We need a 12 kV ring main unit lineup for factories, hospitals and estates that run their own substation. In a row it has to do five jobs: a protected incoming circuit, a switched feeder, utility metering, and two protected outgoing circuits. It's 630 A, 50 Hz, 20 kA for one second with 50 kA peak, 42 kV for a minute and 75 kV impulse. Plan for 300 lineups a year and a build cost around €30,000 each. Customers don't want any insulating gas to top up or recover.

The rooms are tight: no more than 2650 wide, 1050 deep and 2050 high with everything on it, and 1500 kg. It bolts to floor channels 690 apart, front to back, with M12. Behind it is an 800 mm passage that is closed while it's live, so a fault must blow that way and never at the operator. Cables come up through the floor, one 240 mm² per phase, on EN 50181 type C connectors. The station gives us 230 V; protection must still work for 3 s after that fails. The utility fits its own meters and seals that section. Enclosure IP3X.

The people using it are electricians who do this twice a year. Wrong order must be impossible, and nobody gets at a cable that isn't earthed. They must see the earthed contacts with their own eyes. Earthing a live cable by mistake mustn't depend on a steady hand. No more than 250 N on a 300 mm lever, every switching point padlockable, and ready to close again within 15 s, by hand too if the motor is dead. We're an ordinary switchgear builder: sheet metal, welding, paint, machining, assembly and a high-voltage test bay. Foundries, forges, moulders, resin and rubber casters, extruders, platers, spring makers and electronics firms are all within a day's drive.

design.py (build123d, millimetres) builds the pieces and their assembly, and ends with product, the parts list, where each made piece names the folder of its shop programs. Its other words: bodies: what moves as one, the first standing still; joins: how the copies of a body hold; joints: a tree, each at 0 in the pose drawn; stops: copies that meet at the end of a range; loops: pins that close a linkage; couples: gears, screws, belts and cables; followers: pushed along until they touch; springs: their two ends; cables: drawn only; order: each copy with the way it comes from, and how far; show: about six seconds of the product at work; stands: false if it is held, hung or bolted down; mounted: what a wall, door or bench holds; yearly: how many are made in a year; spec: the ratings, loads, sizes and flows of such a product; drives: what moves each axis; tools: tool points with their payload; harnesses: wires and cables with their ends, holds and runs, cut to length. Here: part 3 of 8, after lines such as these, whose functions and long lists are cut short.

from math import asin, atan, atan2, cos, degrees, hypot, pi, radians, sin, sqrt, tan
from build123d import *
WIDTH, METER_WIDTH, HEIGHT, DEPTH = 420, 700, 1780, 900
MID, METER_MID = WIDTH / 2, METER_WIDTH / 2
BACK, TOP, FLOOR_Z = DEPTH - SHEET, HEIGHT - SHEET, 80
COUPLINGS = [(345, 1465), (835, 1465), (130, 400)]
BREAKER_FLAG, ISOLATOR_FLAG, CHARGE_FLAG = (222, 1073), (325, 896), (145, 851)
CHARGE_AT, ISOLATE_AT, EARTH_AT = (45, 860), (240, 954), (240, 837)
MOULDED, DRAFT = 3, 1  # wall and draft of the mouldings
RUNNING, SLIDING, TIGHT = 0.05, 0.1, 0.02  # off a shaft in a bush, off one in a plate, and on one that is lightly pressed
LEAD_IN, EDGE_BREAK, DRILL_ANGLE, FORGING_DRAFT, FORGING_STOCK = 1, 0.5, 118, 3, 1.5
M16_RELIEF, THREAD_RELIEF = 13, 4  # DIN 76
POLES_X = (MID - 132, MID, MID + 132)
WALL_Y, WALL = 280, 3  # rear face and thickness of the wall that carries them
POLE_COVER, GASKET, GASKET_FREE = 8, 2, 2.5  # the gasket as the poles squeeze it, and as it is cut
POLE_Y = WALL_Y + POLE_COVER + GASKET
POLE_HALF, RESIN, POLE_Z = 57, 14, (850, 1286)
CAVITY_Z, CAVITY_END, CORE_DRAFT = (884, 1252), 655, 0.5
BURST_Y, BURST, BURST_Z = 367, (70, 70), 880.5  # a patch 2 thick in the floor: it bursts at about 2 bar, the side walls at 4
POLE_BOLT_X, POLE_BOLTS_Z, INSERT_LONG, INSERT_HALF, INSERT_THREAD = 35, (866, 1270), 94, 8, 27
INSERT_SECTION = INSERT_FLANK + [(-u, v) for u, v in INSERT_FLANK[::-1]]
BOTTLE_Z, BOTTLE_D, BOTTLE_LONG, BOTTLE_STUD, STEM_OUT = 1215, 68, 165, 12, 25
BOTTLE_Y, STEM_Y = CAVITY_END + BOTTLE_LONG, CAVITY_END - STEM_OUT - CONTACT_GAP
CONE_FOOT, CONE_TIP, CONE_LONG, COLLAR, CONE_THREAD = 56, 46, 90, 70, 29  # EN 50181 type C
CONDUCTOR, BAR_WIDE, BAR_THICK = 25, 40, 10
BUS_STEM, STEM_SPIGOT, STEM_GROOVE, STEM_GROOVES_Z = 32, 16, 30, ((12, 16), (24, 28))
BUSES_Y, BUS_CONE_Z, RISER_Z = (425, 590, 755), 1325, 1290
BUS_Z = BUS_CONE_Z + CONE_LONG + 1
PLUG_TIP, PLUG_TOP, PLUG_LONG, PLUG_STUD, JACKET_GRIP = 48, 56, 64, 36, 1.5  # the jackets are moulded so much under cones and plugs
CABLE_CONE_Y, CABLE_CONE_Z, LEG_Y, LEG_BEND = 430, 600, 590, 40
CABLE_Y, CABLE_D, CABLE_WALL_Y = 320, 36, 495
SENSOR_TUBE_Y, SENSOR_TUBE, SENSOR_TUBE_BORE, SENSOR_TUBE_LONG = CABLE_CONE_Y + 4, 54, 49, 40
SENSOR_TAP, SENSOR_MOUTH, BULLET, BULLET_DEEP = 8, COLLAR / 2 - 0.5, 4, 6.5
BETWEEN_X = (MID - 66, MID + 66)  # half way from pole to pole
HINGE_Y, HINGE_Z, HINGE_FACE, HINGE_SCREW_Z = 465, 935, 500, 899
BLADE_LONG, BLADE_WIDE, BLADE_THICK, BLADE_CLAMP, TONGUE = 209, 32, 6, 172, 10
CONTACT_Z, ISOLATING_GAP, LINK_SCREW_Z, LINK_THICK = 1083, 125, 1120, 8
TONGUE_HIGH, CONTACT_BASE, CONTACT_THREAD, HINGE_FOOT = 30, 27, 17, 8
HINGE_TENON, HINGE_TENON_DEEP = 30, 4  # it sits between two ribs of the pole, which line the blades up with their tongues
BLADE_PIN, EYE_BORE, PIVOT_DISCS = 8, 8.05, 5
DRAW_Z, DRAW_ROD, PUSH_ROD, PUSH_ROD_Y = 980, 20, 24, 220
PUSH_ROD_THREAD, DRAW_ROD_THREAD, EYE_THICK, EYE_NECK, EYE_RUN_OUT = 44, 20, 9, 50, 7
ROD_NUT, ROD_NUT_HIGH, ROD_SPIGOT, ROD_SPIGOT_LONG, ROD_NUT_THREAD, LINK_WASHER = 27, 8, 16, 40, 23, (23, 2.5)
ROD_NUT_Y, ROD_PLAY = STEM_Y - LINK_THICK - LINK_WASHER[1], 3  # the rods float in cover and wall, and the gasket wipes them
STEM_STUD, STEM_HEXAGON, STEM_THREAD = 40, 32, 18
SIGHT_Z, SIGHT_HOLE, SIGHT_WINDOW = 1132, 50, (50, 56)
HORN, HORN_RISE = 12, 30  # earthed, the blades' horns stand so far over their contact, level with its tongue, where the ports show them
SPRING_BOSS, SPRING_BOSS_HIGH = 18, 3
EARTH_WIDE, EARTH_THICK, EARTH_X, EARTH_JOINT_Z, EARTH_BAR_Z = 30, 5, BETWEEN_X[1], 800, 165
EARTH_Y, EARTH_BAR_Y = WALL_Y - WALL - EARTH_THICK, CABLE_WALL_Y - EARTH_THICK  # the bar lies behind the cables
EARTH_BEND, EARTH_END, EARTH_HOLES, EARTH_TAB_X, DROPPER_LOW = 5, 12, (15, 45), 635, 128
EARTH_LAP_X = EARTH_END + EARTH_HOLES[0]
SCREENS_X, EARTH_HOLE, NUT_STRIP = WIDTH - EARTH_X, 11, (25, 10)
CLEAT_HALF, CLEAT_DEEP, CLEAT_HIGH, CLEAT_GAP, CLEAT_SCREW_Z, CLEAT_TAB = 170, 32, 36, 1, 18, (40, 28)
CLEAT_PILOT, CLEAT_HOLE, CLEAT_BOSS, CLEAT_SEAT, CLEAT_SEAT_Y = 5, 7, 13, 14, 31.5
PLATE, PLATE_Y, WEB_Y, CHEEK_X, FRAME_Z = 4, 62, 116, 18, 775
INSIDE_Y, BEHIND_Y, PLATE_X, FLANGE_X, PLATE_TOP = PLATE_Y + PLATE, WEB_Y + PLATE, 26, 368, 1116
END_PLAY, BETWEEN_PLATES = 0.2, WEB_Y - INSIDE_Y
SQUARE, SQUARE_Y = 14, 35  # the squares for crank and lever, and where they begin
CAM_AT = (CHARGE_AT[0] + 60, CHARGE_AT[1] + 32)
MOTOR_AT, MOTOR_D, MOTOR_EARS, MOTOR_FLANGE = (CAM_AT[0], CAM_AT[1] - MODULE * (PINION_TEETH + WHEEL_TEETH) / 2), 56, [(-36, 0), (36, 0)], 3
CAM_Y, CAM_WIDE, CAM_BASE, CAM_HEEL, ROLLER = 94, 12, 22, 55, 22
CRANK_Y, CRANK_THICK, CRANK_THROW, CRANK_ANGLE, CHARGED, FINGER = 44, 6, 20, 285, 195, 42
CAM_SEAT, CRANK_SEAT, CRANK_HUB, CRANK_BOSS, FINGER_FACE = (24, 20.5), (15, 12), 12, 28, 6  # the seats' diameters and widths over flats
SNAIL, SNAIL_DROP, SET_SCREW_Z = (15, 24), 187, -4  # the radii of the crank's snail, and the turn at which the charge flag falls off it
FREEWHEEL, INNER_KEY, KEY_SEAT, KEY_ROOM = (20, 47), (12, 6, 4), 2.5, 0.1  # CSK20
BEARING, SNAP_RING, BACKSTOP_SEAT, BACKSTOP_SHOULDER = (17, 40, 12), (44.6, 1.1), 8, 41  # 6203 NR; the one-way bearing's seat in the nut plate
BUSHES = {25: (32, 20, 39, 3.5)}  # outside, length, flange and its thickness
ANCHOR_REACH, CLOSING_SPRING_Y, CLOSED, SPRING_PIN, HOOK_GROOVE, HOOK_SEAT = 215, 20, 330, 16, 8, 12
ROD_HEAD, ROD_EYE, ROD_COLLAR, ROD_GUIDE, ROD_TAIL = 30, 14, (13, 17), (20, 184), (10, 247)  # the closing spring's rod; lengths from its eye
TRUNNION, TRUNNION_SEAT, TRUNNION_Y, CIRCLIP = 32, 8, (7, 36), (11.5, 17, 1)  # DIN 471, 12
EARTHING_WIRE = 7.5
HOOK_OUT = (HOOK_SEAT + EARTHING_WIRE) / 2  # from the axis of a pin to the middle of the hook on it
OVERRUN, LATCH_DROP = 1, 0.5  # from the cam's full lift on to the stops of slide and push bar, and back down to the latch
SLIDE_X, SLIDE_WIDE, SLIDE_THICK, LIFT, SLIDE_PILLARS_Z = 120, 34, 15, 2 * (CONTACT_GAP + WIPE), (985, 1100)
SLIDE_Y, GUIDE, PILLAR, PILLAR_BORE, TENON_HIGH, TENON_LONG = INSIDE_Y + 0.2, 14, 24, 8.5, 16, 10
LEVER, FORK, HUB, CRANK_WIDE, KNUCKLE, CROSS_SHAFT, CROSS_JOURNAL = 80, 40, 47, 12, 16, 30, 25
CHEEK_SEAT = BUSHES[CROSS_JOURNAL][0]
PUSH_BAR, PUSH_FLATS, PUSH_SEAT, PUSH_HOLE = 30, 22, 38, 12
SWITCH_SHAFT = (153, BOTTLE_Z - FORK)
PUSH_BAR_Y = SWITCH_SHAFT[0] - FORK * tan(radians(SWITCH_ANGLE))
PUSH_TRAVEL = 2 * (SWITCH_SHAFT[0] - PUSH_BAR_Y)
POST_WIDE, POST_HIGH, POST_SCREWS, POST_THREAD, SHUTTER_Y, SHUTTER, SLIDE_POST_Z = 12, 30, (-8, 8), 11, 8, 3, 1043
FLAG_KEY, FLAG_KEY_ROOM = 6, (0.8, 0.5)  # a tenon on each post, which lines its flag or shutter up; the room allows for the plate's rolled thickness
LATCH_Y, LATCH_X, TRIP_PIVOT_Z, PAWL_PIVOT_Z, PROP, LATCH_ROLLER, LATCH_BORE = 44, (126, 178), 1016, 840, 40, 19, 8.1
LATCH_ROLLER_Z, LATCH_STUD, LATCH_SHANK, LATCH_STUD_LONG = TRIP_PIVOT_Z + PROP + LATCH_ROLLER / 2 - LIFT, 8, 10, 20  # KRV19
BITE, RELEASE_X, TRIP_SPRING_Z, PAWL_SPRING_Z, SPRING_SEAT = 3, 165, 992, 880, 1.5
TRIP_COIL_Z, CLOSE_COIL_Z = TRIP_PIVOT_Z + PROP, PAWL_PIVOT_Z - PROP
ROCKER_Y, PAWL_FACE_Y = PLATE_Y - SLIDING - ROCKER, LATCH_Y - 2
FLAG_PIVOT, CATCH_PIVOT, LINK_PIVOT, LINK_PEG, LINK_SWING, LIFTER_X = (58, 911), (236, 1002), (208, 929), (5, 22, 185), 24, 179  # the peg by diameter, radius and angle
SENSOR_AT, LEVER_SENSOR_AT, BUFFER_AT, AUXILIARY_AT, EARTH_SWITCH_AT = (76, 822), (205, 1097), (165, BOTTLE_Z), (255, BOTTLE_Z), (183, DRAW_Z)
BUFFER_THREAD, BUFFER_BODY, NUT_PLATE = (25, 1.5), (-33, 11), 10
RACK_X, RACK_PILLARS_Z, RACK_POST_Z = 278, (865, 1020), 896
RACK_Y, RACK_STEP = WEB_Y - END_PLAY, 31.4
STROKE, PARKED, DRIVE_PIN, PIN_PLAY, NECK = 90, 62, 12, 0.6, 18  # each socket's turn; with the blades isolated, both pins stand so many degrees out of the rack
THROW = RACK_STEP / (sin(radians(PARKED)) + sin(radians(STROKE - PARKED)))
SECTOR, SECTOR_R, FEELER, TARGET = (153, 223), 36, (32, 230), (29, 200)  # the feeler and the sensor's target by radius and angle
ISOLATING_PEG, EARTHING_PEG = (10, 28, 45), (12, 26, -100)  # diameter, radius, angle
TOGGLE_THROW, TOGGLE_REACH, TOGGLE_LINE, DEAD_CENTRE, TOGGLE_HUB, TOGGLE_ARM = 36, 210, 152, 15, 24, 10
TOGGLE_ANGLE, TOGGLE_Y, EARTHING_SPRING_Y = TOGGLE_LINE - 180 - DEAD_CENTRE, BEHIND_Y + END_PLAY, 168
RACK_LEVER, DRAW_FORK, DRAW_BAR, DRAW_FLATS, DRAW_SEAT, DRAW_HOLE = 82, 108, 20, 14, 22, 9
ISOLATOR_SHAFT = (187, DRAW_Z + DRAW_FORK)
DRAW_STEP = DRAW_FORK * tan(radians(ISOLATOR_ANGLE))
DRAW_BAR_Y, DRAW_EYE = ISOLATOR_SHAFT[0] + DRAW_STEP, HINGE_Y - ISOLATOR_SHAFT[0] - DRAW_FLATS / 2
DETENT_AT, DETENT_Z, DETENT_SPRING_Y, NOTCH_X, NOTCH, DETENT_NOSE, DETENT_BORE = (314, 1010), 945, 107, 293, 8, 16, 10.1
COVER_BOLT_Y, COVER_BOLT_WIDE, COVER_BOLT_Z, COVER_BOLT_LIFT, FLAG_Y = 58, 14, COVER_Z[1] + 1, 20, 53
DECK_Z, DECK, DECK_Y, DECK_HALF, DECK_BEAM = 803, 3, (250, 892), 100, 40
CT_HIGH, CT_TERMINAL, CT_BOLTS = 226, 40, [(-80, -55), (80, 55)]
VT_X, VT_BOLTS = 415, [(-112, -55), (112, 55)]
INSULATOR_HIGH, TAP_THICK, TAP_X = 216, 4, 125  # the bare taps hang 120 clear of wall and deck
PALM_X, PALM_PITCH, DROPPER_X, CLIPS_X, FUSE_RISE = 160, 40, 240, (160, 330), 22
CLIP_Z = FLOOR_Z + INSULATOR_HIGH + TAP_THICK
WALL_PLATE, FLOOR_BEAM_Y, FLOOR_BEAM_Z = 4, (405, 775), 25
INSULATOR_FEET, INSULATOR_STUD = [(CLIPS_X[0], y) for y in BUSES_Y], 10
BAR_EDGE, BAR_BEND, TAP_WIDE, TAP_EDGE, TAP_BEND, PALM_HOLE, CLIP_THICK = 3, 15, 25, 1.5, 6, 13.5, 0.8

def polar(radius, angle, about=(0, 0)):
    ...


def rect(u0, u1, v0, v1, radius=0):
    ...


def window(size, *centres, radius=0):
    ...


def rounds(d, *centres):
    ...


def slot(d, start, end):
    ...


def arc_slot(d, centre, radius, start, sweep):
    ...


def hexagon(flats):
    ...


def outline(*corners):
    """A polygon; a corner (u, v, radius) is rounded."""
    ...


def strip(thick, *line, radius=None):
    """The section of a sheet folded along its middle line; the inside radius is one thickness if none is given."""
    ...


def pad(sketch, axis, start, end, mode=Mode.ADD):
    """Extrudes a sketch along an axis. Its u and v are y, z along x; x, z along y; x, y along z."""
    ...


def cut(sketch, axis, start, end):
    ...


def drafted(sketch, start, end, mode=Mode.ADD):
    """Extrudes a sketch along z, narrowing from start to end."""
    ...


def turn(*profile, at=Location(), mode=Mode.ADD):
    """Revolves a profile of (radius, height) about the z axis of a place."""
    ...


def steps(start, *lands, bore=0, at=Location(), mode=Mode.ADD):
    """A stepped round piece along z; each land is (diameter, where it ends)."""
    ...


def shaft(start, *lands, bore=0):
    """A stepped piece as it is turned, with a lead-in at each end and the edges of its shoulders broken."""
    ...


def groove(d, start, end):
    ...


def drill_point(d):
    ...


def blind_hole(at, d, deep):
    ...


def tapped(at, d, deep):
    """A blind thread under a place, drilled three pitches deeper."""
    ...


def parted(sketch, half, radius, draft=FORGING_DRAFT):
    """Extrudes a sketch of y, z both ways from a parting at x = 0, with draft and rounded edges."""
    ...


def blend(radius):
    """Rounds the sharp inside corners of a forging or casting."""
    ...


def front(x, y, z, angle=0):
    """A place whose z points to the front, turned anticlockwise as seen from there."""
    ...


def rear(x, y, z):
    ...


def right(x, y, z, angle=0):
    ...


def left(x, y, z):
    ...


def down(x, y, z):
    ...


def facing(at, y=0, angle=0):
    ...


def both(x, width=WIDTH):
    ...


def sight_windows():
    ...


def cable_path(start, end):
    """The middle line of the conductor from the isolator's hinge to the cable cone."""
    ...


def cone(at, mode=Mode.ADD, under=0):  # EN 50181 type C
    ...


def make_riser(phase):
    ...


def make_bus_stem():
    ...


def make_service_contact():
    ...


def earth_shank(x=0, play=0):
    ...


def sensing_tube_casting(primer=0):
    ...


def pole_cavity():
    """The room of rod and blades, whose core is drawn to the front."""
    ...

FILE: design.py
def make_pole(phase):
    (low, high), (floor, roof), bus_y = POLE_Z, CAVITY_Z, BUSES_Y[phase]
    under, over, end, head = floor - RESIN - 3, roof + RESIN + 4, CAVITY_END + CONTACT_BASE + RESIN + 1, BOTTLE_Y + 36
    riser, tube = Pos(0, bus_y, RISER_Z) * Rot(0, 0, 90), rear(0, SENSOR_TUBE_Y, CABLE_CONE_Z)
    with BuildPart() as pole:
        parted(outline((WALL_Y - 20, low, 12), (POLE_Y + 40, low, 12), (POLE_Y + 60, under, 12), (HINGE_FACE + RESIN, under, 14), (HINGE_FACE + RESIN, 922, 12), (end, 1042, 30),
                       (end, over, 20), (POLE_Y + 60, over, 12), (POLE_Y + 40, high, 12), (WALL_Y - 20, high, 12)), POLE_HALF, 8, DRAFT)
        cut(rect(0, POLE_Y, 0, HEIGHT), "x", -WIDTH, WIDTH)  # the sealing face
        turn((0, 0), (50, 0), (50, head - CAVITY_END, 16), (0, head - CAVITY_END), at=rear(0, CAVITY_END, BOTTLE_Z))  # round the interrupter
        parted(rect(bus_y - 56, head - 8, BOTTLE_Z, RISER_Z + 18, 16), COLLAR / 2 + 8, 6, DRAFT)  # round the riser
        pad(rounds(COLLAR, (0, bus_y)), "z", RISER_Z, BUS_CONE_Z)
        cone(Pos(0, bus_y, BUS_CONE_Z))
        sweep(front(0, HINGE_FACE, HINGE_SCREW_Z) * rounds(COLLAR), cable_path(HINGE_FACE, CABLE_CONE_Y))  # round the cable conductor
        parted(outline((420, floor, 6), (LEG_Y, 750, 6), (LEG_Y, floor - 10, 6)), 8, 4, DRAFT)  # gusset
        cone(front(0, CABLE_CONE_Y, CABLE_CONE_Z))
        add(pole_cavity(), mode=Mode.SUBTRACT)
        with BuildPart(mode=Mode.SUBTRACT):  # under an inner arc the patch bursts downward, behind the pole wall and open to the rear duct
            loft([Plane.XY.offset(z) * window([side + wider for side in BURST], (0, BURST_Y), radius=8) for z, wider in ((low, 8), (BURST_Z, 0))])
        # the room of what is cast in
        bottle_features(front(0, BOTTLE_Y, BOTTLE_Z), Mode.SUBTRACT)
        sweep(front(0, HINGE_FACE, HINGE_SCREW_Z) * rounds(CONDUCTOR), cable_path(HINGE_FACE, CABLE_CONE_Y - CONE_LONG), mode=Mode.SUBTRACT)
        for z in POLE_BOLTS_Z:
            cut(outline(*[(POLE_Y + v, z + u) for u, v in INSERT_SECTION]), "x", -INSERT_LONG / 2, INSERT_LONG / 2)
        cut(rounds(STEM_SPIGOT + 2, (0, bus_y)), "z", RISER_Z - BAR_THICK, BUS_Z)
        cut(rounds(12, (0, LINK_SCREW_Z)), "y", CAVITY_END, CAVITY_END + CONTACT_BASE - 2)
        cut(rounds(9, (0, SENSOR_TUBE_Y + SENSOR_TAP)), "z", CABLE_CONE_Z - COLLAR, CABLE_CONE_Z - SENSOR_TUBE / 2)
        for insert in (riser * make_riser(phase), riser * make_bus_stem(), make_service_contact(), tube * sensing_tube_casting(primer=0.05)):
            add(insert, mode=Mode.SUBTRACT)
    return pole.part


def bottle_features(at=Location(), mode=Mode.ADD):
    steps(-BAR_THICK, (BOTTLE_STUD, 0), (40.8, 8), (BOTTLE_D, BOTTLE_LONG), at=at, mode=mode)


def make_interrupter_bottle():
    with BuildPart() as bottle:
        bottle_features()
        cut(rounds(22.2), "z", BOTTLE_LONG - 40, BOTTLE_LONG)
    return bottle.part


def make_interrupter_stem():
    end = BOTTLE_LONG + STEM_OUT
    with BuildPart() as stem:
        steps(BOTTLE_LONG - 40, (22, end), (10, end + 30))
    return stem.part


def make_flexible_link():  # a stack of copper foils, welded solid at its ends
    near, far = STEM_Y - LINK_THICK / 2, CAVITY_END - LINK_THICK / 2
    with BuildPart() as link:
        pad(strip(LINK_THICK, (near, BOTTLE_Z + 18), (near, 1174), (far, 1152), (far, LINK_SCREW_Z - 16), radius=12), "x", -BAR_WIDE / 2, BAR_WIDE / 2)
        cut(rounds(10.5, (0, BOTTLE_Z), (0, LINK_SCREW_Z)), "y", STEM_Y - LINK_THICK, CAVITY_END)
    return link.part


def make_push_rod():
    long = ROD_NUT_Y - ROD_NUT_HIGH - PUSH_ROD_Y
    with BuildPart() as rod:
        shaft(0, (PUSH_ROD, long))
        tapped(down(0, 0, 0), 16, PUSH_ROD_THREAD)
        blind_hole(Pos(0, 0, long), ROD_SPIGOT, ROD_SPIGOT_LONG + 0.5)
    return rod.part


def make_rod_nut():
    """The push rod's bonded end fitting. By its hexagon it clamps the flexible link on the interrupter's stud, so no resin carries the preload."""
    with BuildPart() as nut:
        shaft(0, (ROD_NUT / cos(radians(30)) + 2, ROD_NUT_HIGH), (ROD_SPIGOT - SLIDING, ROD_NUT_HIGH + ROD_SPIGOT_LONG))
        pad(hexagon(ROD_NUT), "z", 0, ROD_NUT_HIGH + ROD_SPIGOT_LONG, Mode.INTERSECT)
        tapped(down(0, 0, 0), 10, ROD_NUT_THREAD)
    return nut.part


def make_spring_stem():
    """Screwed and bonded into the push rod by its hexagon, which seats the contact spring. The nut on its far end sets the wipe."""
    seat, corners = PUSH_ROD_Y - PUSH_BAR_Y, STEM_HEXAGON / cos(radians(30))
    with BuildPart() as stem:
        shaft(-STEM_STUD, (16, 0), (corners + 2, 4), (20, 44), (10, seat + PUSH_FLATS / 2 + 14))
        pad(hexagon(STEM_HEXAGON), "z", -STEM_STUD, 2 * seat, Mode.INTERSECT)
        groove(M16_RELIEF, -THREAD_RELIEF, 0)
    return stem.part


def hinge_island():
    return rect(-TONGUE / 2, TONGUE / 2, -26.5, BLADE_WIDE / 2 + 1)


def hinge_tenon():
    return rect(-HINGE_TENON / 2, HINGE_TENON / 2, CAVITY_Z[0] - HINGE_Z - 1, 3)


def hinge_block_forging():
    face, foot, eye = HINGE_FACE - HINGE_Y, CAVITY_Z[0] - HINGE_Z + 0.5, BLADE_WIDE / 2
    with BuildPart() as forging:
        parted(rect(face - HINGE_FOOT - 2, face + 2, foot, 1, 3.5), eye, 2)
        parted(outline((-eye, -11, eye), (face, -28, 3), (face, -8, 3), (7.5, eye, eye), (-eye, eye, 15)), TONGUE / 2 + FORGING_STOCK, 2.5)
        blend(2)
    return forging.part


def make_hinge_block():
    face, stock = HINGE_FACE - HINGE_Y, window((2 * BLADE_WIDE, 4 * BLADE_WIDE))
    with BuildPart() as block:
        add(hinge_block_forging())
        cut(stock - hinge_island(), "y", -BLADE_WIDE, face - HINGE_FOOT)
        cut(stock, "y", face, 2 * face)
        cut(stock - hinge_tenon(), "y", face - HINGE_TENON_DEEP, face)
        cut(rounds(BLADE_PIN + SLIDING), "x", -TONGUE, TONGUE)
        cut(rounds(11, (0, HINGE_SCREW_Z - HINGE_Z)), "y", 0, face)
    return block.part


def make_blade(pivot_hole=BLADE_PIN + SLIDING, clamp_hole=8.5):
    """Disc springs press a pair of them on the hinge block with 330 N, and on a tongue with 125 N; a fault current draws them tighter."""
    near, half = DRAW_Z - HINGE_Z, BLADE_WIDE / 2
    slant = BLADE_LONG + half * sqrt(2)
    with BuildPart() as blade:
        pad(rounds(BLADE_WIDE), "z", 0, BLADE_THICK)
        pad(outline((-half, 0), (half, 0), (half, slant + half, HORN / 2), (-half, slant - half, half)), "z", 0, BLADE_THICK)
        cut(rounds(pivot_hole), "z", 0, BLADE_THICK)
        cut(rounds(clamp_hole, (0, BLADE_CLAMP)), "z", 0, BLADE_THICK)
        cut(slot(BLADE_PIN + 0.3, (0, near - 0.5), (0, hypot(near, DRAW_STEP) + 0.5)), "z", 0, BLADE_THICK)
    return blade.part


def make_tapped_blade():
    return make_blade(6, 8)


def draw_rod_blank():
    with BuildPart() as rod:
        shaft(0, (DRAW_ROD, DRAW_EYE + 14))
        tapped(down(0, 0, 0), 8, DRAW_ROD_THREAD)
    return rod.part


def make_draw_rod():
    with BuildPart() as rod:
        add(draw_rod_blank())
        for side in (-1, 1):
            cut(rect(side * EYE_THICK / 2, side * DRAW_ROD, DRAW_EYE - EYE_NECK, DRAW_EYE + EYE_NECK, EYE_RUN_OUT), "y", -DRAW_ROD, DRAW_ROD)
        cut(rounds(EYE_BORE, (0, DRAW_EYE)), "x", -TONGUE, TONGUE)
    return rod.part


def pole_holes(x, axis, start, end, play, rod_play):
    """Holes for a pole's bolts, rods and earth contact."""
    cut(rounds(11, *[(x + side * POLE_BOLT_X, z) for side in (-1, 1) for z in POLE_BOLTS_Z]), axis, start, end)
    cut(rounds(PUSH_ROD + rod_play, (x, BOTTLE_Z)), axis, start, end)
    cut(rounds(DRAW_ROD + rod_play, (x, DRAW_Z)), axis, start, end)
    cut(earth_shank(x, play), axis, start, end)


def cover_features(thick, play, rod_play):
    """The plate that shuts the three poles, with windows for their insert bars."""
    pad(rect(*both(POLES_X[0] - POLE_HALF), *POLE_Z, 5), "z", 0, thick)
    for x in POLES_X:
        pole_holes(x, "z", 0, thick, play, rod_play)
    cut(window((INSERT_LONG + 4, 2 * INSERT_HALF + 2), *[(x, z) for x in POLES_X for z in POLE_BOLTS_Z], radius=3.5), "z", 0, thick)


def make_pole_cover():
    with BuildPart() as cover:
        cover_features(POLE_COVER, 0.3, ROD_PLAY)
    return cover.part


def make_pole_gasket():
    with BuildPart() as gasket:
        cover_features(GASKET_FREE, 0, 0)
        cut(sight_windows(), "z", 0, GASKET_FREE)
    return gasket.part


# ---------------------------------------------------------------- busbars, earthing and cables

def make_busbar(phase):
    """Over two cones and on into the metering panel. The bar of the first phase on the left is that of the third on the right."""
    palm = 2 * WIDTH - POLES_X[phase] + PALM_X
    with BuildPart() as bar:
        pad(rect(-BAR_WIDE / 2, BAR_WIDE / 2, 0, BAR_THICK, BAR_EDGE), "x", -20, palm + PALM_PITCH + 20)
        cut(rounds(17.5, (0, 0), (WIDTH, 0)), "z", 0, BAR_THICK)
        cut(rounds(PALM_HOLE, (palm, 0), (palm + PALM_PITCH, 0)), "z", 0, BAR_THICK)  # DIN 43673
    return bar.part


def plug_flank(under=0):
    """The taper of a bus plug, with the bead that seals it in its jacket."""
    return [((PLUG_TIP + (PLUG_TOP - PLUG_TIP) * z / PLUG_LONG - under) / 2 + bead, z) for z, bead in ((0, 0), (46, 0), (52, 1.5), (54, 0), (PLUG_LONG, 0))]


def make_bus_jacket(phase):
    wall, foot, top, axis = 2 * WIDTH - POLES_X[phase], BUS_CONE_Z - BUS_Z, BAR_THICK + PLUG_LONG, right(0, 0, BAR_THICK / 2)
    sheds = [corner for x in (wall + 42, wall + 68, wall + 94) for corner in ((32, x - 5), (45, x - 1.5), (45, x + 1.5), (32, x + 5))]
    with BuildPart() as jacket:
        turn((0, 0), (32, 0), (32, wall - 10), (48, wall - 10), (48, wall + 20), (32, wall + 20), *sheds, (32, wall + 115, 6), (0, wall + 115), at=axis)
        for x in (0, WIDTH):
            turn((0, foot), (40, foot), (44, foot + 50), (44, top, 6), (0, top), at=Pos(x, 0, 0) * Rot(0, 0, 90))
        for x in (0, WIDTH):
            cone(Pos(x, 0, foot), Mode.SUBTRACT, JACKET_GRIP)
            cut(rounds(CONE_TIP - JACKET_GRIP, (x, 0)), "z", -1, BAR_EDGE)
            turn((0, 0), *plug_flank(JACKET_GRIP), (0, PLUG_LONG), at=Pos(x, 0, BAR_THICK), mode=Mode.SUBTRACT)
        cut(rect(-BAR_WIDE / 2, BAR_WIDE / 2, 0, BAR_THICK, BAR_EDGE), "x", -20, wall + 115)
    return jacket.part


def make_bus_plug():
    """Its stud screws into the cone's conductor, and its conical washer clamps the busbar there."""
    with BuildPart() as plug:
        turn((0, -PLUG_STUD), (8, -PLUG_STUD), (8, 0), *plug_flank(), (34, PLUG_LONG), (34, PLUG_LONG + 8, 3), (0, PLUG_LONG + 8))
        pad(hexagon(24), "z", PLUG_LONG + 8, PLUG_LONG + 18)
    return plug.part


def make_wall_plate():
    with BuildPart() as plate:
        pad(rect(325, 855, 1300, 1630, 10), "z", 0, WALL_PLATE)
        cut(rounds(97, *[(y, BUS_Z + BAR_THICK / 2) for y in BUSES_Y]), "z", 0, WALL_PLATE)
        cut(rounds(9, *COUPLINGS[:2]), "z", 0, WALL_PLATE)
    return plate.part


def make_earth_comb():
    half = EARTH_WIDE / 2
    with BuildPart() as comb:
        pad(rect(POLES_X[0] - half, POLES_X[2] + half, CONTACT_Z - half, CONTACT_Z + half, 3), "z", 0, EARTH_THICK)
        pad(rect(EARTH_X - half, EARTH_X + half, EARTH_JOINT_Z - half, CONTACT_Z, 3), "z", 0, EARTH_THICK)
        cut(rounds(EARTH_HOLE, (EARTH_X, EARTH_JOINT_Z), *[(x, CONTACT_Z) for x in POLES_X]), "z", 0, EARTH_THICK)
    return comb.part


def earth_dropper_line():
    """Down before the cables, back between two of them, and up onto the bar. Its x is the panel's -z, and its z the panel's y."""
    half, near, far = EARTH_WIDE / 2, EARTH_Y - EARTH_THICK / 2, EARTH_BAR_Y - EARTH_THICK / 2
    return (-EARTH_JOINT_Z - half, near), (-DROPPER_LOW, near), (-DROPPER_LOW, far), (-EARTH_BAR_Z - half, far)


def make_earth_dropper():
    with BuildPart() as dropper:
        bent_bar(EARTH_WIDE, EARTH_THICK, 0, EARTH_BEND, earth_dropper_line())
        cut(rounds(EARTH_HOLE, (-EARTH_JOINT_Z, 0)), "z", EARTH_Y - EARTH_THICK, EARTH_Y)
        cut(rounds(EARTH_HOLE, (-EARTH_BAR_Z, 0)), "z", EARTH_BAR_Y - EARTH_THICK, EARTH_BAR_Y)
    return dropper.part


def earth_bar_line():
    """One panel long; its joggled end reaches through the wall, and laps on the next bar."""
    level = EARTH_THICK / 2
    return (EARTH_END, level), (WIDTH - 90, level), (WIDTH - 70, level + EARTH_THICK), (WIDTH + EARTH_LAP_X + EARTH_HOLES[0], level + EARTH_THICK)

def make_earth_bar():
    with BuildPart() as bar:
        bent_bar(EARTH_WIDE, EARTH_THICK, 0, EARTH_BEND, earth_bar_line())
        cut(rounds(EARTH_HOLE, (EARTH_X, 0), (SCREENS_X, 0)), "z", 0, EARTH_THICK)  # for the dropper and the cables' screens, whichever way the bar points
        cut(rounds(EARTH_HOLE, (WIDTH + EARTH_LAP_X, 0), *[(EARTH_END + x, 0) for x in EARTH_HOLES]), "z", 0, 2 * EARTH_THICK)  # laps and station earth, DIN 43673
    return bar.part


def metering_earth_bar_line():
    """It steps back to pass between two voltage transformers."""
    level = EARTH_THICK / 2
    return (EARTH_END, level), (VT_X - 160, level), (VT_X - 135, level - 12), (VT_X + 135, level - 12), (VT_X + 160, level), (METER_WIDTH - EARTH_END, level)


def make_metering_earth_bar():
    with BuildPart() as bar:
        bent_bar(EARTH_WIDE, EARTH_THICK, 0, EARTH_BEND, metering_earth_bar_line())
        cut(rounds(9, (EARTH_TAB_X, 0)), "z", 0, EARTH_THICK)
        cut(rounds(EARTH_HOLE, *[(x, 0) for x in both(EARTH_LAP_X, METER_WIDTH)]), "z", 0, EARTH_THICK)
    return bar.part


def make_terminated_cable():
    axis = CABLE_CONE_Y - CABLE_Y
    with BuildPart() as cable:
        steps(0, (76, 60), (82, 160), (76, 200))
        steps(0, (58, 190), (48, 250), (CABLE_D, CABLE_CONE_Z - 30), at=front(0, 0, axis))
        cone(Location(), Mode.SUBTRACT)
        cut(rounds(CONDUCTOR + 1), "z", CONE_LONG, CONE_LONG + 1)
        pad(rounds(16), "z", CONE_LONG - 24, CONE_LONG + 1)
    return cable.part


def cleat_features(apron=None):
    """Half of the cleat for three cables, cored from below. An apron shuts the floor's slots."""
    seats, screws, boss = [x - MID for x in POLES_X], [x - MID for x in BETWEEN_X], CLEAT_BOSS / 2
    ribs = sorted(seats + screws + [1.5 - CLEAT_HALF, CLEAT_HALF - 1.5])
    drafted(rect(-CLEAT_HALF, CLEAT_HALF, -10, CLEAT_DEEP, 4), 0, CLEAT_HIGH)
    if apron:
        drafted(rect(-CLEAT_HALF, CLEAT_HALF, -10, apron, 4), 0, MOULDED)
    cut(rect(-CLEAT_HALF, CLEAT_HALF, -10, CLEAT_GAP), "z", 0, CLEAT_HIGH)
    cut(rounds(CABLE_D, *[(x, 0) for x in seats]), "z", 0, CLEAT_HIGH)
    with BuildPart(mode=Mode.PRIVATE) as pockets:
        for x0, x1 in zip(ribs, ribs[1:]):
            drafted(rect(x0 + 1.2, x1 - 1.2, CLEAT_GAP + MOULDED - 0.3, CLEAT_DEEP - MOULDED, 2.5), 0, CLEAT_HIGH - MOULDED)
        fillet(pockets.edges().group_by(Axis.Z)[-1], MOULDED / 2)
        for x in seats:
            turn((0, 0), (CABLE_D / 2 + MOULDED - 0.3, 0), (CABLE_D / 2 + MOULDED + 0.3, CLEAT_HIGH), (0, CLEAT_HIGH), at=Pos(x, 0, 0), mode=Mode.SUBTRACT)
        for x in screws:
            low = CLEAT_SCREW_Z - boss
            cut(outline((x - boss - 0.5, CLEAT_HIGH), (x - boss, low, boss - 0.2), (x + boss, low, boss - 0.2), (x + boss + 0.5, CLEAT_HIGH)), "y", 0, CLEAT_DEEP)
    add(pockets.part, mode=Mode.SUBTRACT)
    for x in screws:
        drafted(rect(x - boss + 2, x + boss - 2, CLEAT_GAP + MOULDED, CLEAT_DEEP - MOULDED - 0.5, 1), CLEAT_HIGH, CLEAT_SCREW_Z + boss, Mode.SUBTRACT)
    cut(rounds(CLEAT_HOLE, *[(x, CLEAT_SCREW_Z) for x in screws]), "y", 0, CLEAT_DEEP)


def make_rear_cleat():
    with BuildPart() as cleat:
        cleat_features()
    return cleat.part


def make_front_cleat():
    with BuildPart() as cleat:
        cleat_features(apron=128)
        cut(rounds(CLEAT_SEAT, *[(x - MID, CLEAT_SCREW_Z) for x in BETWEEN_X]), "y", CLEAT_SEAT_Y, CLEAT_DEEP)
    return cleat.part


def make_feeder_transformer():
    with BuildPart() as block:
        pad(window((380, 112), radius=40), "z", 0, 45)
        cut(rounds(COLLAR + 3, *[(x - MID, 0) for x in POLES_X]), "z", 0, 45)
        cut(rounds(8, *[(x - MID, 0) for x in BETWEEN_X]), "z", 0, 22)
        pad(window((60, 14), (66, 63)), "z", 8, 36)  # secondary terminals
    return block.part


# ---------------------------------------------------------------- metering set

def make_current_transformer():
    with BuildPart() as transformer:
        pad(window((190, 140), radius=6), "z", 0, 12)
        cut(rounds(9, *CT_BOLTS), "z", 0, 12)
        pad(outline((-68, 12), (68, 12), (68, 50), (110, 90, 20), (110, CT_HIGH - 6, 25), (-110, CT_HIGH - 6, 25), (-110, 90, 20), (-68, 50)), "y", -70, 70)
        pad(window((40, 40), (-CT_TERMINAL, 0), (CT_TERMINAL, 0)), "z", CT_HIGH - 6, CT_HIGH)
        cut(rounds(12, (-CT_TERMINAL, 0), (CT_TERMINAL, 0)), "z", CT_HIGH - 26, CT_HIGH)
        pad(window((20, 70), (78, 0)), "z", 12, 42)  # secondary terminals
    return transformer.part


def make_voltage_transformer():
    terminal, high = (CLIPS_X[1] - VT_X, 0), CLIP_Z - FLOOR_Z
    with BuildPart() as transformer:
        pad(window((250, 140), radius=6), "z", 0, 12)
        cut(rounds(9, *VT_BOLTS), "z", 0, 12)
        pad(outline((-70, 12), (70, 12), (70, high - 20, 45), (-70, high - 20, 45)), "x", -102, 100)
        pad(rounds(30, terminal), "z", high - 20, high)
        cut(rounds(8, terminal), "z", high - 22, high)
        pad(window((20, 70), (110, 0)), "z", 12, 42)  # secondary terminals
        pad(rounds(15, (110, -22)), "z", 42, 60)  # carrier of the secondary fuse
    return transformer.part


def make_post_insulator():
    sheds = [corner for z in range(40, 200, 28) for corner in ((25, z - 6), (38, z - 3), (38, z), (25, z + 8))]
    with BuildPart() as post:
        turn((0, -INSULATOR_STUD), (4, -INSULATOR_STUD), (4, 0), (32, 0), (32, 15), (25, 22), *sheds, (25, INSULATOR_HIGH),
             (4, INSULATOR_HIGH), (4, INSULATOR_HIGH - 22), (0, INSULATOR_HIGH - 22))
    return post.part


def bent_bar(wide, thick, edge, radius, line):
    """A flat bar with round edges, bent along a middle line of (x, z) that starts along x."""
    with BuildLine(Plane.XZ) as path:
        FilletPolyline(*line, radius=radius + thick / 2)
    sweep(right(line[0][0], 0, line[0][1]) * window((wide, thick), radius=edge), path.wire())


def metering_bar_line():
    top, foot = BUS_Z - BAR_THICK / 2, DECK_Z + CT_HIGH + BAR_THICK / 2
    return (PALM_X - 20, top), (DROPPER_X, top), (DROPPER_X, foot), (METER_MID - CT_TERMINAL + 20, foot)


def make_metering_bar():
    with BuildPart() as bar:
        bent_bar(BAR_WIDE, BAR_THICK, BAR_EDGE, BAR_BEND, metering_bar_line())
        cut(rounds(PALM_HOLE, (PALM_X, 0), (PALM_X + PALM_PITCH, 0), (METER_MID - CT_TERMINAL, 0)), "z", DECK_Z, BUS_Z)
    return bar.part


def make_through_link():
    """The middle phase has no current transformer, and runs straight from palm to palm."""
    with BuildPart() as link:
        pad(rect(-BAR_WIDE / 2, BAR_WIDE / 2, 0, BAR_THICK, BAR_EDGE), "x", *both(PALM_X - 20, METER_WIDTH))
        cut(rounds(PALM_HOLE, *[(x, 0) for x in both(PALM_X, METER_WIDTH) + both(PALM_X + PALM_PITCH, METER_WIDTH)]), "z", 0, BAR_THICK)
    return link.part


def make_palm_plate():
    """Under a joint of the bars, it takes both bolts and spreads their pressure."""
    with BuildPart() as plate:
        pad(window((PALM_PITCH + 32, NUT_STRIP[0])), "z", 0, NUT_STRIP[1])
        cut(rounds(12, (-PALM_PITCH / 2, 0), (PALM_PITCH / 2, 0)), "z", 0, NUT_STRIP[1])
    return plate.part


def voltage_tap_line():
    top, foot = BUS_Z - BAR_THICK - TAP_THICK / 2, CLIP_Z - TAP_THICK / 2
    return (PALM_X + PALM_PITCH + 18, top), (TAP_X, top), (TAP_X, foot), (CLIPS_X[0] + 14, foot)


def make_voltage_tap():
    with BuildPart() as tap:
        bent_bar(TAP_WIDE, TAP_THICK, TAP_EDGE, TAP_BEND, voltage_tap_line())
        cut(rounds(PALM_HOLE, (PALM_X, 0), (PALM_X + PALM_PITCH, 0)), "z", BUS_Z - BAR_THICK - TAP_THICK, BUS_Z)
        cut(rounds(9, (CLIPS_X[0], 0)), "z", CLIP_Z - TAP_THICK, CLIP_Z)
    return tap.part


def make_fuse_clip():
    jaw = [(9, CLIP_THICK / 2), (9, FUSE_RISE - 10), (14.5, FUSE_RISE), (9, FUSE_RISE + 10), (13, FUSE_RISE + 16)]
    with BuildPart() as clip:
        pad(strip(CLIP_THICK, *[(-u, v) for u, v in jaw[::-1]], *jaw, radius=2 * CLIP_THICK), "x", -10, 10)
        cut(rounds(8.5), "z", 0, CLIP_THICK)
    return clip.part


def make_fuse():
    with BuildPart() as fuse:
        steps(0, (25, 25), (24, 170), (25, 195))
    return fuse.part


# ---------------------------------------------------------------- mechanism

CRANK_PIN_AT, ANCHOR_AT, ROD_ANGLE = polar(CRANK_THROW, CRANK_ANGLE, CAM_AT), polar(-ANCHOR_REACH, CRANK_ANGLE, CAM_AT), CRANK_ANGLE - 180
CLOSING_SEATS = polar(ROD_COLLAR[1], ROD_ANGLE, CRANK_PIN_AT), polar(-TRUNNION_SEAT, ROD_ANGLE, ANCHOR_AT)
FLAG_SWING = degrees((SNAIL[1] - SNAIL[0]) / (CAM_AT[0] - FLAG_PIVOT[0]))
TOGGLE_PIN_AT, TOGGLE_ANCHOR_AT = polar(TOGGLE_THROW, TOGGLE_ANGLE, EARTH_AT), polar(TOGGLE_REACH, TOGGLE_LINE, EARTH_AT)
TOGGLE_SPAN = Vector(*TOGGLE_ANCHOR_AT) - Vector(*TOGGLE_PIN_AT)
TOGGLE_PULL = degrees(atan2(TOGGLE_SPAN.Y, TOGGLE_SPAN.X))
TOGGLED = RACK_STEP + THROW * (sin(radians(PARKED)) - sin(radians(PARKED - DEAD_CENTRE)))  # the rack's lift as the earthing spring goes over
FEELER_AT, TARGET_AT = polar(*FEELER, ISOLATE_AT), polar(*TARGET, ISOLATE_AT)
TALONS_Z = polar(THROW, PARKED - STROKE, ISOLATE_AT)[1], polar(THROW, -PARKED, EARTH_AT)[1] - RACK_STEP
PILLARS = [(SLIDE_X, z) for z in SLIDE_PILLARS_Z] + [(RACK_X, z) for z in RACK_PILLARS_Z]
MOTOR_SCREWS = [(MOTOR_AT[0] + u, MOTOR_AT[1] + v) for u, v in MOTOR_EARS]
ROLLER_AT = (CAM_AT[0], CAM_AT[1] + CAM_BASE + ROLLER / 2)
LATCH_TOP, PAWL_TOP = PROP - LATCH_DROP, CAM_AT[1] - FINGER_FACE - PAWL_PIVOT_Z  # radii about their pivots, so that they let go without lifting their load
TRIP_ANGLE = degrees(atan(BITE / LATCH_TOP) + asin(LATCH_ROLLER / 2 / hypot(BITE, LATCH_TOP)))  # with the breaker open the latch leans on its roller
TRIP_SEAT_Y = LATCH_Y + 2 / cos(radians(TRIP_ANGLE)) + (TRIP_PIVOT_Z - TRIP_SPRING_Z + 7) * tan(radians(TRIP_ANGLE))
LATCH_SPRINGS = [(RELEASE_X, TRIP_SPRING_Z), (RELEASE_X, PAWL_SPRING_Z)]
COILS = [(RELEASE_X, TRIP_COIL_Z), (RELEASE_X, CLOSE_COIL_Z)]
SLIDE_FINGER_Z, RACK_FINGER_Z = SWITCH_SHAFT[1] - LIFT / 2, ISOLATOR_SHAFT[1] - RACK_STEP
SLIDE_POST, RACK_POST = (SLIDE_Y - SHUTTER_Y - SHUTTER, POST_SCREWS[1:], POST_SCREWS[:1]), (RACK_Y - SLIDE_THICK - FLAG_Y - SHUTTER, POST_SCREWS[1:], POST_SCREWS[:1])  # length, screws, tenons
POCKET, POCKET_PILOT, POCKET_DEEP = 14.5, 8, SPRING_SEAT - drill_point(0.5)  # for the small springs, which stand on the drill's cone
WEB_SEATS = [(FREEWHEEL[1] - TIGHT, CAM_AT), (12, CHARGE_AT), (16, ISOLATE_AT), (16, EARTH_AT), (12, ANCHOR_AT)]
WEB_SCREWS = [*PILLARS, DETENT_AT]
WEB_THREADS = [(12, 1, AUXILIARY_AT), (12, 1, EARTH_SWITCH_AT), (12, 1, TARGET_AT), (*BUFFER_THREAD, BUFFER_AT), *[(5, 0.8, at) for at in MOTOR_SCREWS]]
PLATE_SEATS = [(BEARING[1] - TIGHT, CAM_AT), (20, CHARGE_AT), (20, ISOLATE_AT), (20, EARTH_AT), (12, TOGGLE_ANCHOR_AT)]
PLATE_THREADS = [(12, 1, SENSOR_AT), (12, 1, LEVER_SENSOR_AT), *[(16, 1, at) for at in COILS], (5, 0.8, FLAG_PIVOT), (5, 0.8, CATCH_PIVOT)]
COIL_SPRINGS = {  # outside, wire, active coils, fitted length, and how much longer it is when free
    "Contact spring": (34, 6, 3.5, PUSH_ROD_Y - 4 - PUSH_BAR_Y - PUSH_FLATS / 2, 6.4),  # 1100 N open; 1620 N closed, at 530 MPa and 16 from solid
    "Opening spring": (35, 5, 12, WALL_Y - WALL - PUSH_BAR_Y - PUSH_FLATS / 2, 35.6),  # 700 N open, against at most 450 N with which the three bottles pull shut; 955 N closed
    "Closing spring": (33, 6, 21.5, ANCHOR_REACH + CRANK_THROW - ROD_COLLAR[1] - TRUNNION_SEAT, 17),  # presses 530 N discharged, 1780 N charged, at 570 MPa: 46 J, of which closing takes 32 with friction
    "Earthing spring": (44, EARTHING_WIRE, 22, TOGGLE_SPAN.length + 2 * HOOK_OUT, -52),  # pulls 1570 N parked, at 850 MPa in its hooks, and 880 N earthed: 29 J, and 29 N m at the end against 19 of the blades
    "Trip spring": (14, 1.4, 13, WEB_Y + SPRING_SEAT - TRIP_SEAT_Y, 22),  # 33 N tripped, 21 N latched: the latch is under its roller 2 ms before that lands
    "Pawl spring": (14, 1.2, 14, WEB_Y + SPRING_SEAT - LATCH_Y - 2, 10),  # 7 N
    "Detent spring": (14, 2.2, 9, FLANGE_X + SPRING_SEAT - DETENT_AT[0] - 8, 6),  # 95 N in a notch, 210 N on a crest
}


def make_mechanism_frame():
    (x0, x1), web, foot = both(CHEEK_X + PLATE / 2), WEB_Y + PLATE / 2, WALL_Y - WALL - PLATE / 2
    with BuildPart() as frame:
        pad(strip(PLATE, (x0 + 38, foot), (x0, foot), (x0, web), (x1, web), (x1, foot), (x1 - 38, foot)), "z", FRAME_Z, POLE_Z[1])
        cut(rounds(11, *[(x, z) for x in both(POLES_X[0] - POLE_BOLT_X) for z in POLE_BOLTS_Z]), "y", foot - PLATE, foot + PLATE)
        cut(rounds(CHEEK_SEAT, SWITCH_SHAFT, ISOLATOR_SHAFT), "x", 0, WIDTH)
        cut(slot(PUSH_BAR + 0.2, (PUSH_BAR_Y, BOTTLE_Z), (PUSH_BAR_Y + PUSH_TRAVEL + OVERRUN, BOTTLE_Z)), "x", 0, WIDTH)
        cut(slot(DRAW_BAR + 0.2, (DRAW_BAR_Y - 2 * DRAW_STEP, DRAW_Z), (DRAW_BAR_Y, DRAW_Z)), "x", 0, WIDTH)
        for holes in (rounds(SIGHT_HOLE, *[(x, SIGHT_Z) for x in POLES_X]), rounds(26, *[(x, BOTTLE_Z) for x in POLES_X]), rounds(20, *[(x, DRAW_Z) for x in POLES_X]),
                      rounds(MOTOR_D + 0.2, MOTOR_AT), rounds(SPRING_PIN + 0.2, TOGGLE_ANCHOR_AT), rounds(8.4, *WEB_SCREWS), *[rounds(d, at) for d, *_, at in WEB_SEATS + WEB_THREADS],
                      window((CRANK_WIDE + 4, 56), (SLIDE_X, SWITCH_SHAFT[1]), radius=3), window((CRANK_WIDE + 4, 90), (RACK_X, ISOLATOR_SHAFT[1]), radius=3)):
            cut(holes, "y", WEB_Y, BEHIND_Y)
        cut(rounds(POCKET_PILOT, *LATCH_SPRINGS), "y", WEB_Y, BEHIND_Y)
        for at in LATCH_SPRINGS:
            blind_hole(facing(at, WEB_Y), POCKET, POCKET_DEEP)
    return frame.part


def make_front_plate():
    with BuildPart() as plate:
        pad(strip(PLATE, (PLATE_X, PLATE_Y + PLATE / 2), (FLANGE_X + PLATE / 2, PLATE_Y + PLATE / 2), (FLANGE_X + PLATE / 2, WEB_Y - 0.5)), "z", FRAME_Z, PLATE_TOP)
        for holes in (*[rounds(d, at) for d, *_, at in PLATE_SEATS + PLATE_THREADS], rounds(9, *PILLARS), rounds(SPRING_PIN + 0.2, ANCHOR_AT), rounds(POCKET + 1, *LATCH_SPRINGS),
                      window((POST_WIDE + 2, POST_HIGH + LIFT + OVERRUN + 2), (SLIDE_X, SLIDE_POST_Z + (LIFT + OVERRUN) / 2)),
                      window((POST_WIDE + 2, POST_HIGH + 65), (RACK_X, RACK_POST_Z + RACK_STEP)), slot(8, FEELER_AT, (FEELER_AT[0], FEELER_AT[1] - 4)),
                      *[arc_slot(d + END_PLAY, at, radius, angle, STROKE) for at, (d, radius, angle) in ((ISOLATE_AT, ISOLATING_PEG), (EARTH_AT, EARTHING_PEG))]):  # each socket's stops
            cut(holes, "y", PLATE_Y, INSIDE_Y)
        cut(rounds(POCKET_PILOT, (DETENT_SPRING_Y, DETENT_Z)), "x", FLANGE_X, FLANGE_X + PLATE)
        blind_hole(left(FLANGE_X, DETENT_SPRING_Y, DETENT_Z), POCKET, POCKET_DEEP)
    return plate.part


def make_nut_plate():
    """Behind the frame's web, it gives the pillars' bolts and the detent's screw a full thread, and the backstop a seat with a shoulder."""
    (lower, upper, foot, head, detent), wide = WEB_SCREWS, 22
    corners = [(lower[0], head[1]), (detent[0], head[1]), (detent[0], foot[1]), foot]
    with BuildPart() as plate:
        for start, end in ((CAM_AT, lower), (lower, upper), *zip(corners, corners[1:])):
            pad(slot(wide, start, end), "z", 0, NUT_PLATE)
        pad(rounds(66, CAM_AT), "z", 0, NUT_PLATE)
        cut(rounds(BACKSTOP_SHOULDER, CAM_AT), "z", 0, NUT_PLATE)
        cut(rounds(FREEWHEEL[1] - TIGHT, CAM_AT), "z", NUT_PLATE - BACKSTOP_SEAT, NUT_PLATE)
        cut(rounds(8, *WEB_SCREWS), "z", 0, NUT_PLATE)
    return plate.part


def make_pillar():
    with BuildPart() as pillar:
        steps(0, (GUIDE - SLIDING, SLIDE_THICK + 0.4), (PILLAR, WEB_Y - INSIDE_Y), bore=PILLAR_BORE)
        chamfer(pillar.edges().filter_by(GeomType.CIRCLE).group_by(SortBy.RADIUS)[-1], EDGE_BREAK)
    return pillar.part


def make_cross_shaft():
    _, long, _, flange = BUSHES[CROSS_JOURNAL]
    x0, x1 = both(CHEEK_X - flange)
    with BuildPart() as cross:
        shaft(x0, (CROSS_JOURNAL - RUNNING, x0 + long + 0.5), (CROSS_SHAFT, x1 - long - 0.5), (CROSS_JOURNAL - RUNNING, x1))
    return cross.part


def crank_features(fork, bar, jaw, reach, lever=0):
    """A hub with a fork along v for a round bar, and a finger along -u."""
    way, half = fork / abs(fork), bar / 2 + jaw
    pad(rounds(HUB), "z", -CRANK_WIDE / 2, CRANK_WIDE / 2)
    pad(outline((-19, 0), (19, 0), (half, fork - way * 12), (half, reach, 5), (-half, reach, 5), (-half, fork - way * 12)), "z", -CRANK_WIDE / 2, CRANK_WIDE / 2)
    if lever:
        pad(outline((0, 19), (16 - lever, 5), (-lever, 5), (-lever, -5), (16 - lever, -5), (0, -19)), "z", -CRANK_WIDE / 2, CRANK_WIDE / 2)
        pad(rounds(KNUCKLE, (-lever, 0)), "z", -CRANK_WIDE / 2, CRANK_WIDE / 2)
    cut(slot(bar + SLIDING, (0, fork - way * 0.5), (0, reach + way * 10)), "z", -CRANK_WIDE, CRANK_WIDE)
    cut(rounds(CROSS_SHAFT + 0.2), "z", -CRANK_WIDE, CRANK_WIDE)


def make_switch_crank(lever=LEVER):
    """Its fork holds the push bar both ways: with the arm it keeps the bar parallel, and the slide with its shutter can only follow the contacts."""
    with BuildPart() as crank:
        crank_features(FORK, PUSH_BAR, 10, FORK + 8, lever)
    return crank.part


def make_switch_arm():
    return make_switch_crank(0)


def make_isolator_crank():
    with BuildPart() as crank:
        crank_features(-DRAW_FORK, DRAW_BAR, 8, -DRAW_FORK - 17, RACK_LEVER)
    return crank.part


def make_isolator_fork():
    with BuildPart() as fork:
        crank_features(-DRAW_FORK, DRAW_BAR, 8, -DRAW_FORK - 17)
    return fork.part


def bar_features(d, flats, seat, hole):
    """A round bar along x with two flats and a hole for each pole."""
    pad(Rot(0, 0, 180) * rounds(d), "x", *both(CHEEK_X - 3))
    chamfer(edges().filter_by(GeomType.CIRCLE), LEAD_IN)
    cut(window((seat, 10), *[(x, side * (flats / 2 + 5)) for x in POLES_X for side in (-1, 1)]), "z", -d, d)
    cut(rounds(hole, *[(x, 0) for x in POLES_X]), "y", -d, d)


def make_push_bar():
    with BuildPart() as bar:
        bar_features(PUSH_BAR, PUSH_FLATS, PUSH_SEAT, PUSH_HOLE)
        steps(PUSH_FLATS / 2, (PUSH_SEAT, PUSH_BAR), bore=SPRING_BOSS + 2 * SPRING_BOSS_HIGH, at=rear(BETWEEN_X[0], 0, 0), mode=Mode.SUBTRACT)  # seat of the opening spring
    return bar.part


def make_draw_bar():
    with BuildPart() as bar:
        bar_features(DRAW_BAR, DRAW_FLATS, DRAW_SEAT, DRAW_HOLE)
    return bar.part


def mortise(x, z):
    """For a post's tenon, which is plug-welded from behind."""
    cut(window((POST_WIDE + 0.2, TENON_HIGH + 0.2), (x, z)), "z", 0, SLIDE_THICK)


def finger_window(x, z):
    return window((CRANK_WIDE + 10, KNUCKLE + SLIDING), (x, z), radius=4.5)


def slide_openings():
    """The two guides, and the window of the switch crank's finger."""
    return [slot(GUIDE, (SLIDE_X, z - LIFT - OVERRUN), (SLIDE_X, z)) for z in SLIDE_PILLARS_Z] + [finger_window(SLIDE_X, SLIDE_FINGER_Z)]


def make_closing_slide():
    x0, x1, low, top = SLIDE_X - SLIDE_WIDE / 2, SLIDE_X + SLIDE_WIDE / 2, ROLLER_AT[1] - 10, SLIDE_FINGER_Z + 18
    with BuildPart() as slide:
        pad(outline((ROLLER_AT[0] - 13, low, 5), (x1, low, 5), (x1, top, 5), (x0, top, 5), (x0, low + 42), (ROLLER_AT[0] - 13, low + 26)), "z", 0, SLIDE_THICK)
        for opening in slide_openings():
            cut(opening, "z", 0, SLIDE_THICK)
        cut(rounds(10, ROLLER_AT), "z", 0, SLIDE_THICK)
        mortise(SLIDE_X, SLIDE_POST_Z)
    return slide.part


def post_blank(long, keys=()):
    with BuildPart() as post:
        pad(window((POST_WIDE, POST_HIGH)), "z", 0, long)
        pad(window((POST_WIDE, TENON_HIGH)), "z", -TENON_LONG, 0)
        for v in keys:
            pad(window((POST_WIDE, FLAG_KEY), (0, v)), "z", long, long + SHUTTER)
    return post.part


def post_features(long, screws, keys=()):
    add(post_blank(long, keys))
    for v in screws:
        tapped(Pos(0, v, long), 5, POST_THREAD)


def make_slide_post():
    with BuildPart() as post:
        post_features(*SLIDE_POST)
        cut(rounds(LATCH_STUD, (LATCH_ROLLER_Z - SLIDE_POST_Z, SLIDE_Y - LATCH_Y)), "x", -POST_WIDE, POST_WIDE)
    return post.part


def make_rack_post():
    with BuildPart() as post:
        post_features(*RACK_POST)
    return post.part


def post_holes(x, z):
    """For a post's tenon and its screw."""
    key, screw = [(x, z + v) for v in POST_SCREWS]
    return window((POST_WIDE + FLAG_KEY_ROOM[0], FLAG_KEY + FLAG_KEY_ROOM[1]), key), rounds(5.5, screw)


def make_shutter():
    """Shows the breaker's state. When that is closed it grips the square of the isolating shaft, and its finger holds the close link up."""
    (x, z), (flag_x, flag_z), sheet = ISOLATE_AT, BREAKER_FLAG, (SHUTTER_Y, SHUTTER_Y + SHUTTER)
    foot, level, finger = z - 39, SHUTTER_Y + SHUTTER / 2, LIFTER_X + SHUTTER / 2
    with BuildPart() as shutter:
        pad(outline((x - 27, foot), (x + 27, foot, 4), (x + 27, z + 30), (flag_x + 18, flag_z - 50), (flag_x + 18, flag_z + 13, 4), (flag_x - 18, flag_z + 13, 4),
                    (flag_x - 18, SLIDE_POST_Z + 17, 4), (SLIDE_X - 10, SLIDE_POST_Z + 17, 4), (SLIDE_X - 10, SLIDE_POST_Z - 17, 4), (flag_x - 30, SLIDE_POST_Z - 27, 10), (x - 27, z + 30)), "y", *sheet)
        pad(strip(SHUTTER, (x - 27, level), (finger, level), (finger, PAWL_FACE_Y - 5)), "z", foot, foot + 10)
        for hole in (rounds(30, ISOLATE_AT), outline((x - 10, z - 10), (x - SQUARE / 2, z - 19), (x + SQUARE / 2, z - 19), (x + 10, z - 10)),  # lead-in, which turns the square home
                     rect(x - SQUARE / 2 - 0.4, x + SQUARE / 2 + 0.4, z - LIFT - OVERRUN - SQUARE / 2 - 1, z), *post_holes(SLIDE_X, SLIDE_POST_Z),
                     window((16, 3), BREAKER_FLAG), window((3, 16), (flag_x, flag_z - LIFT))):
            cut(hole, "y", *sheet)
    return shutter.part


def flats(d, across):
    """A round with two flats, which carries torque."""
    with BuildSketch() as sketch:
        Circle(d / 2)
        Rectangle(across, d, mode=Mode.INTERSECT)
    return sketch.sketch
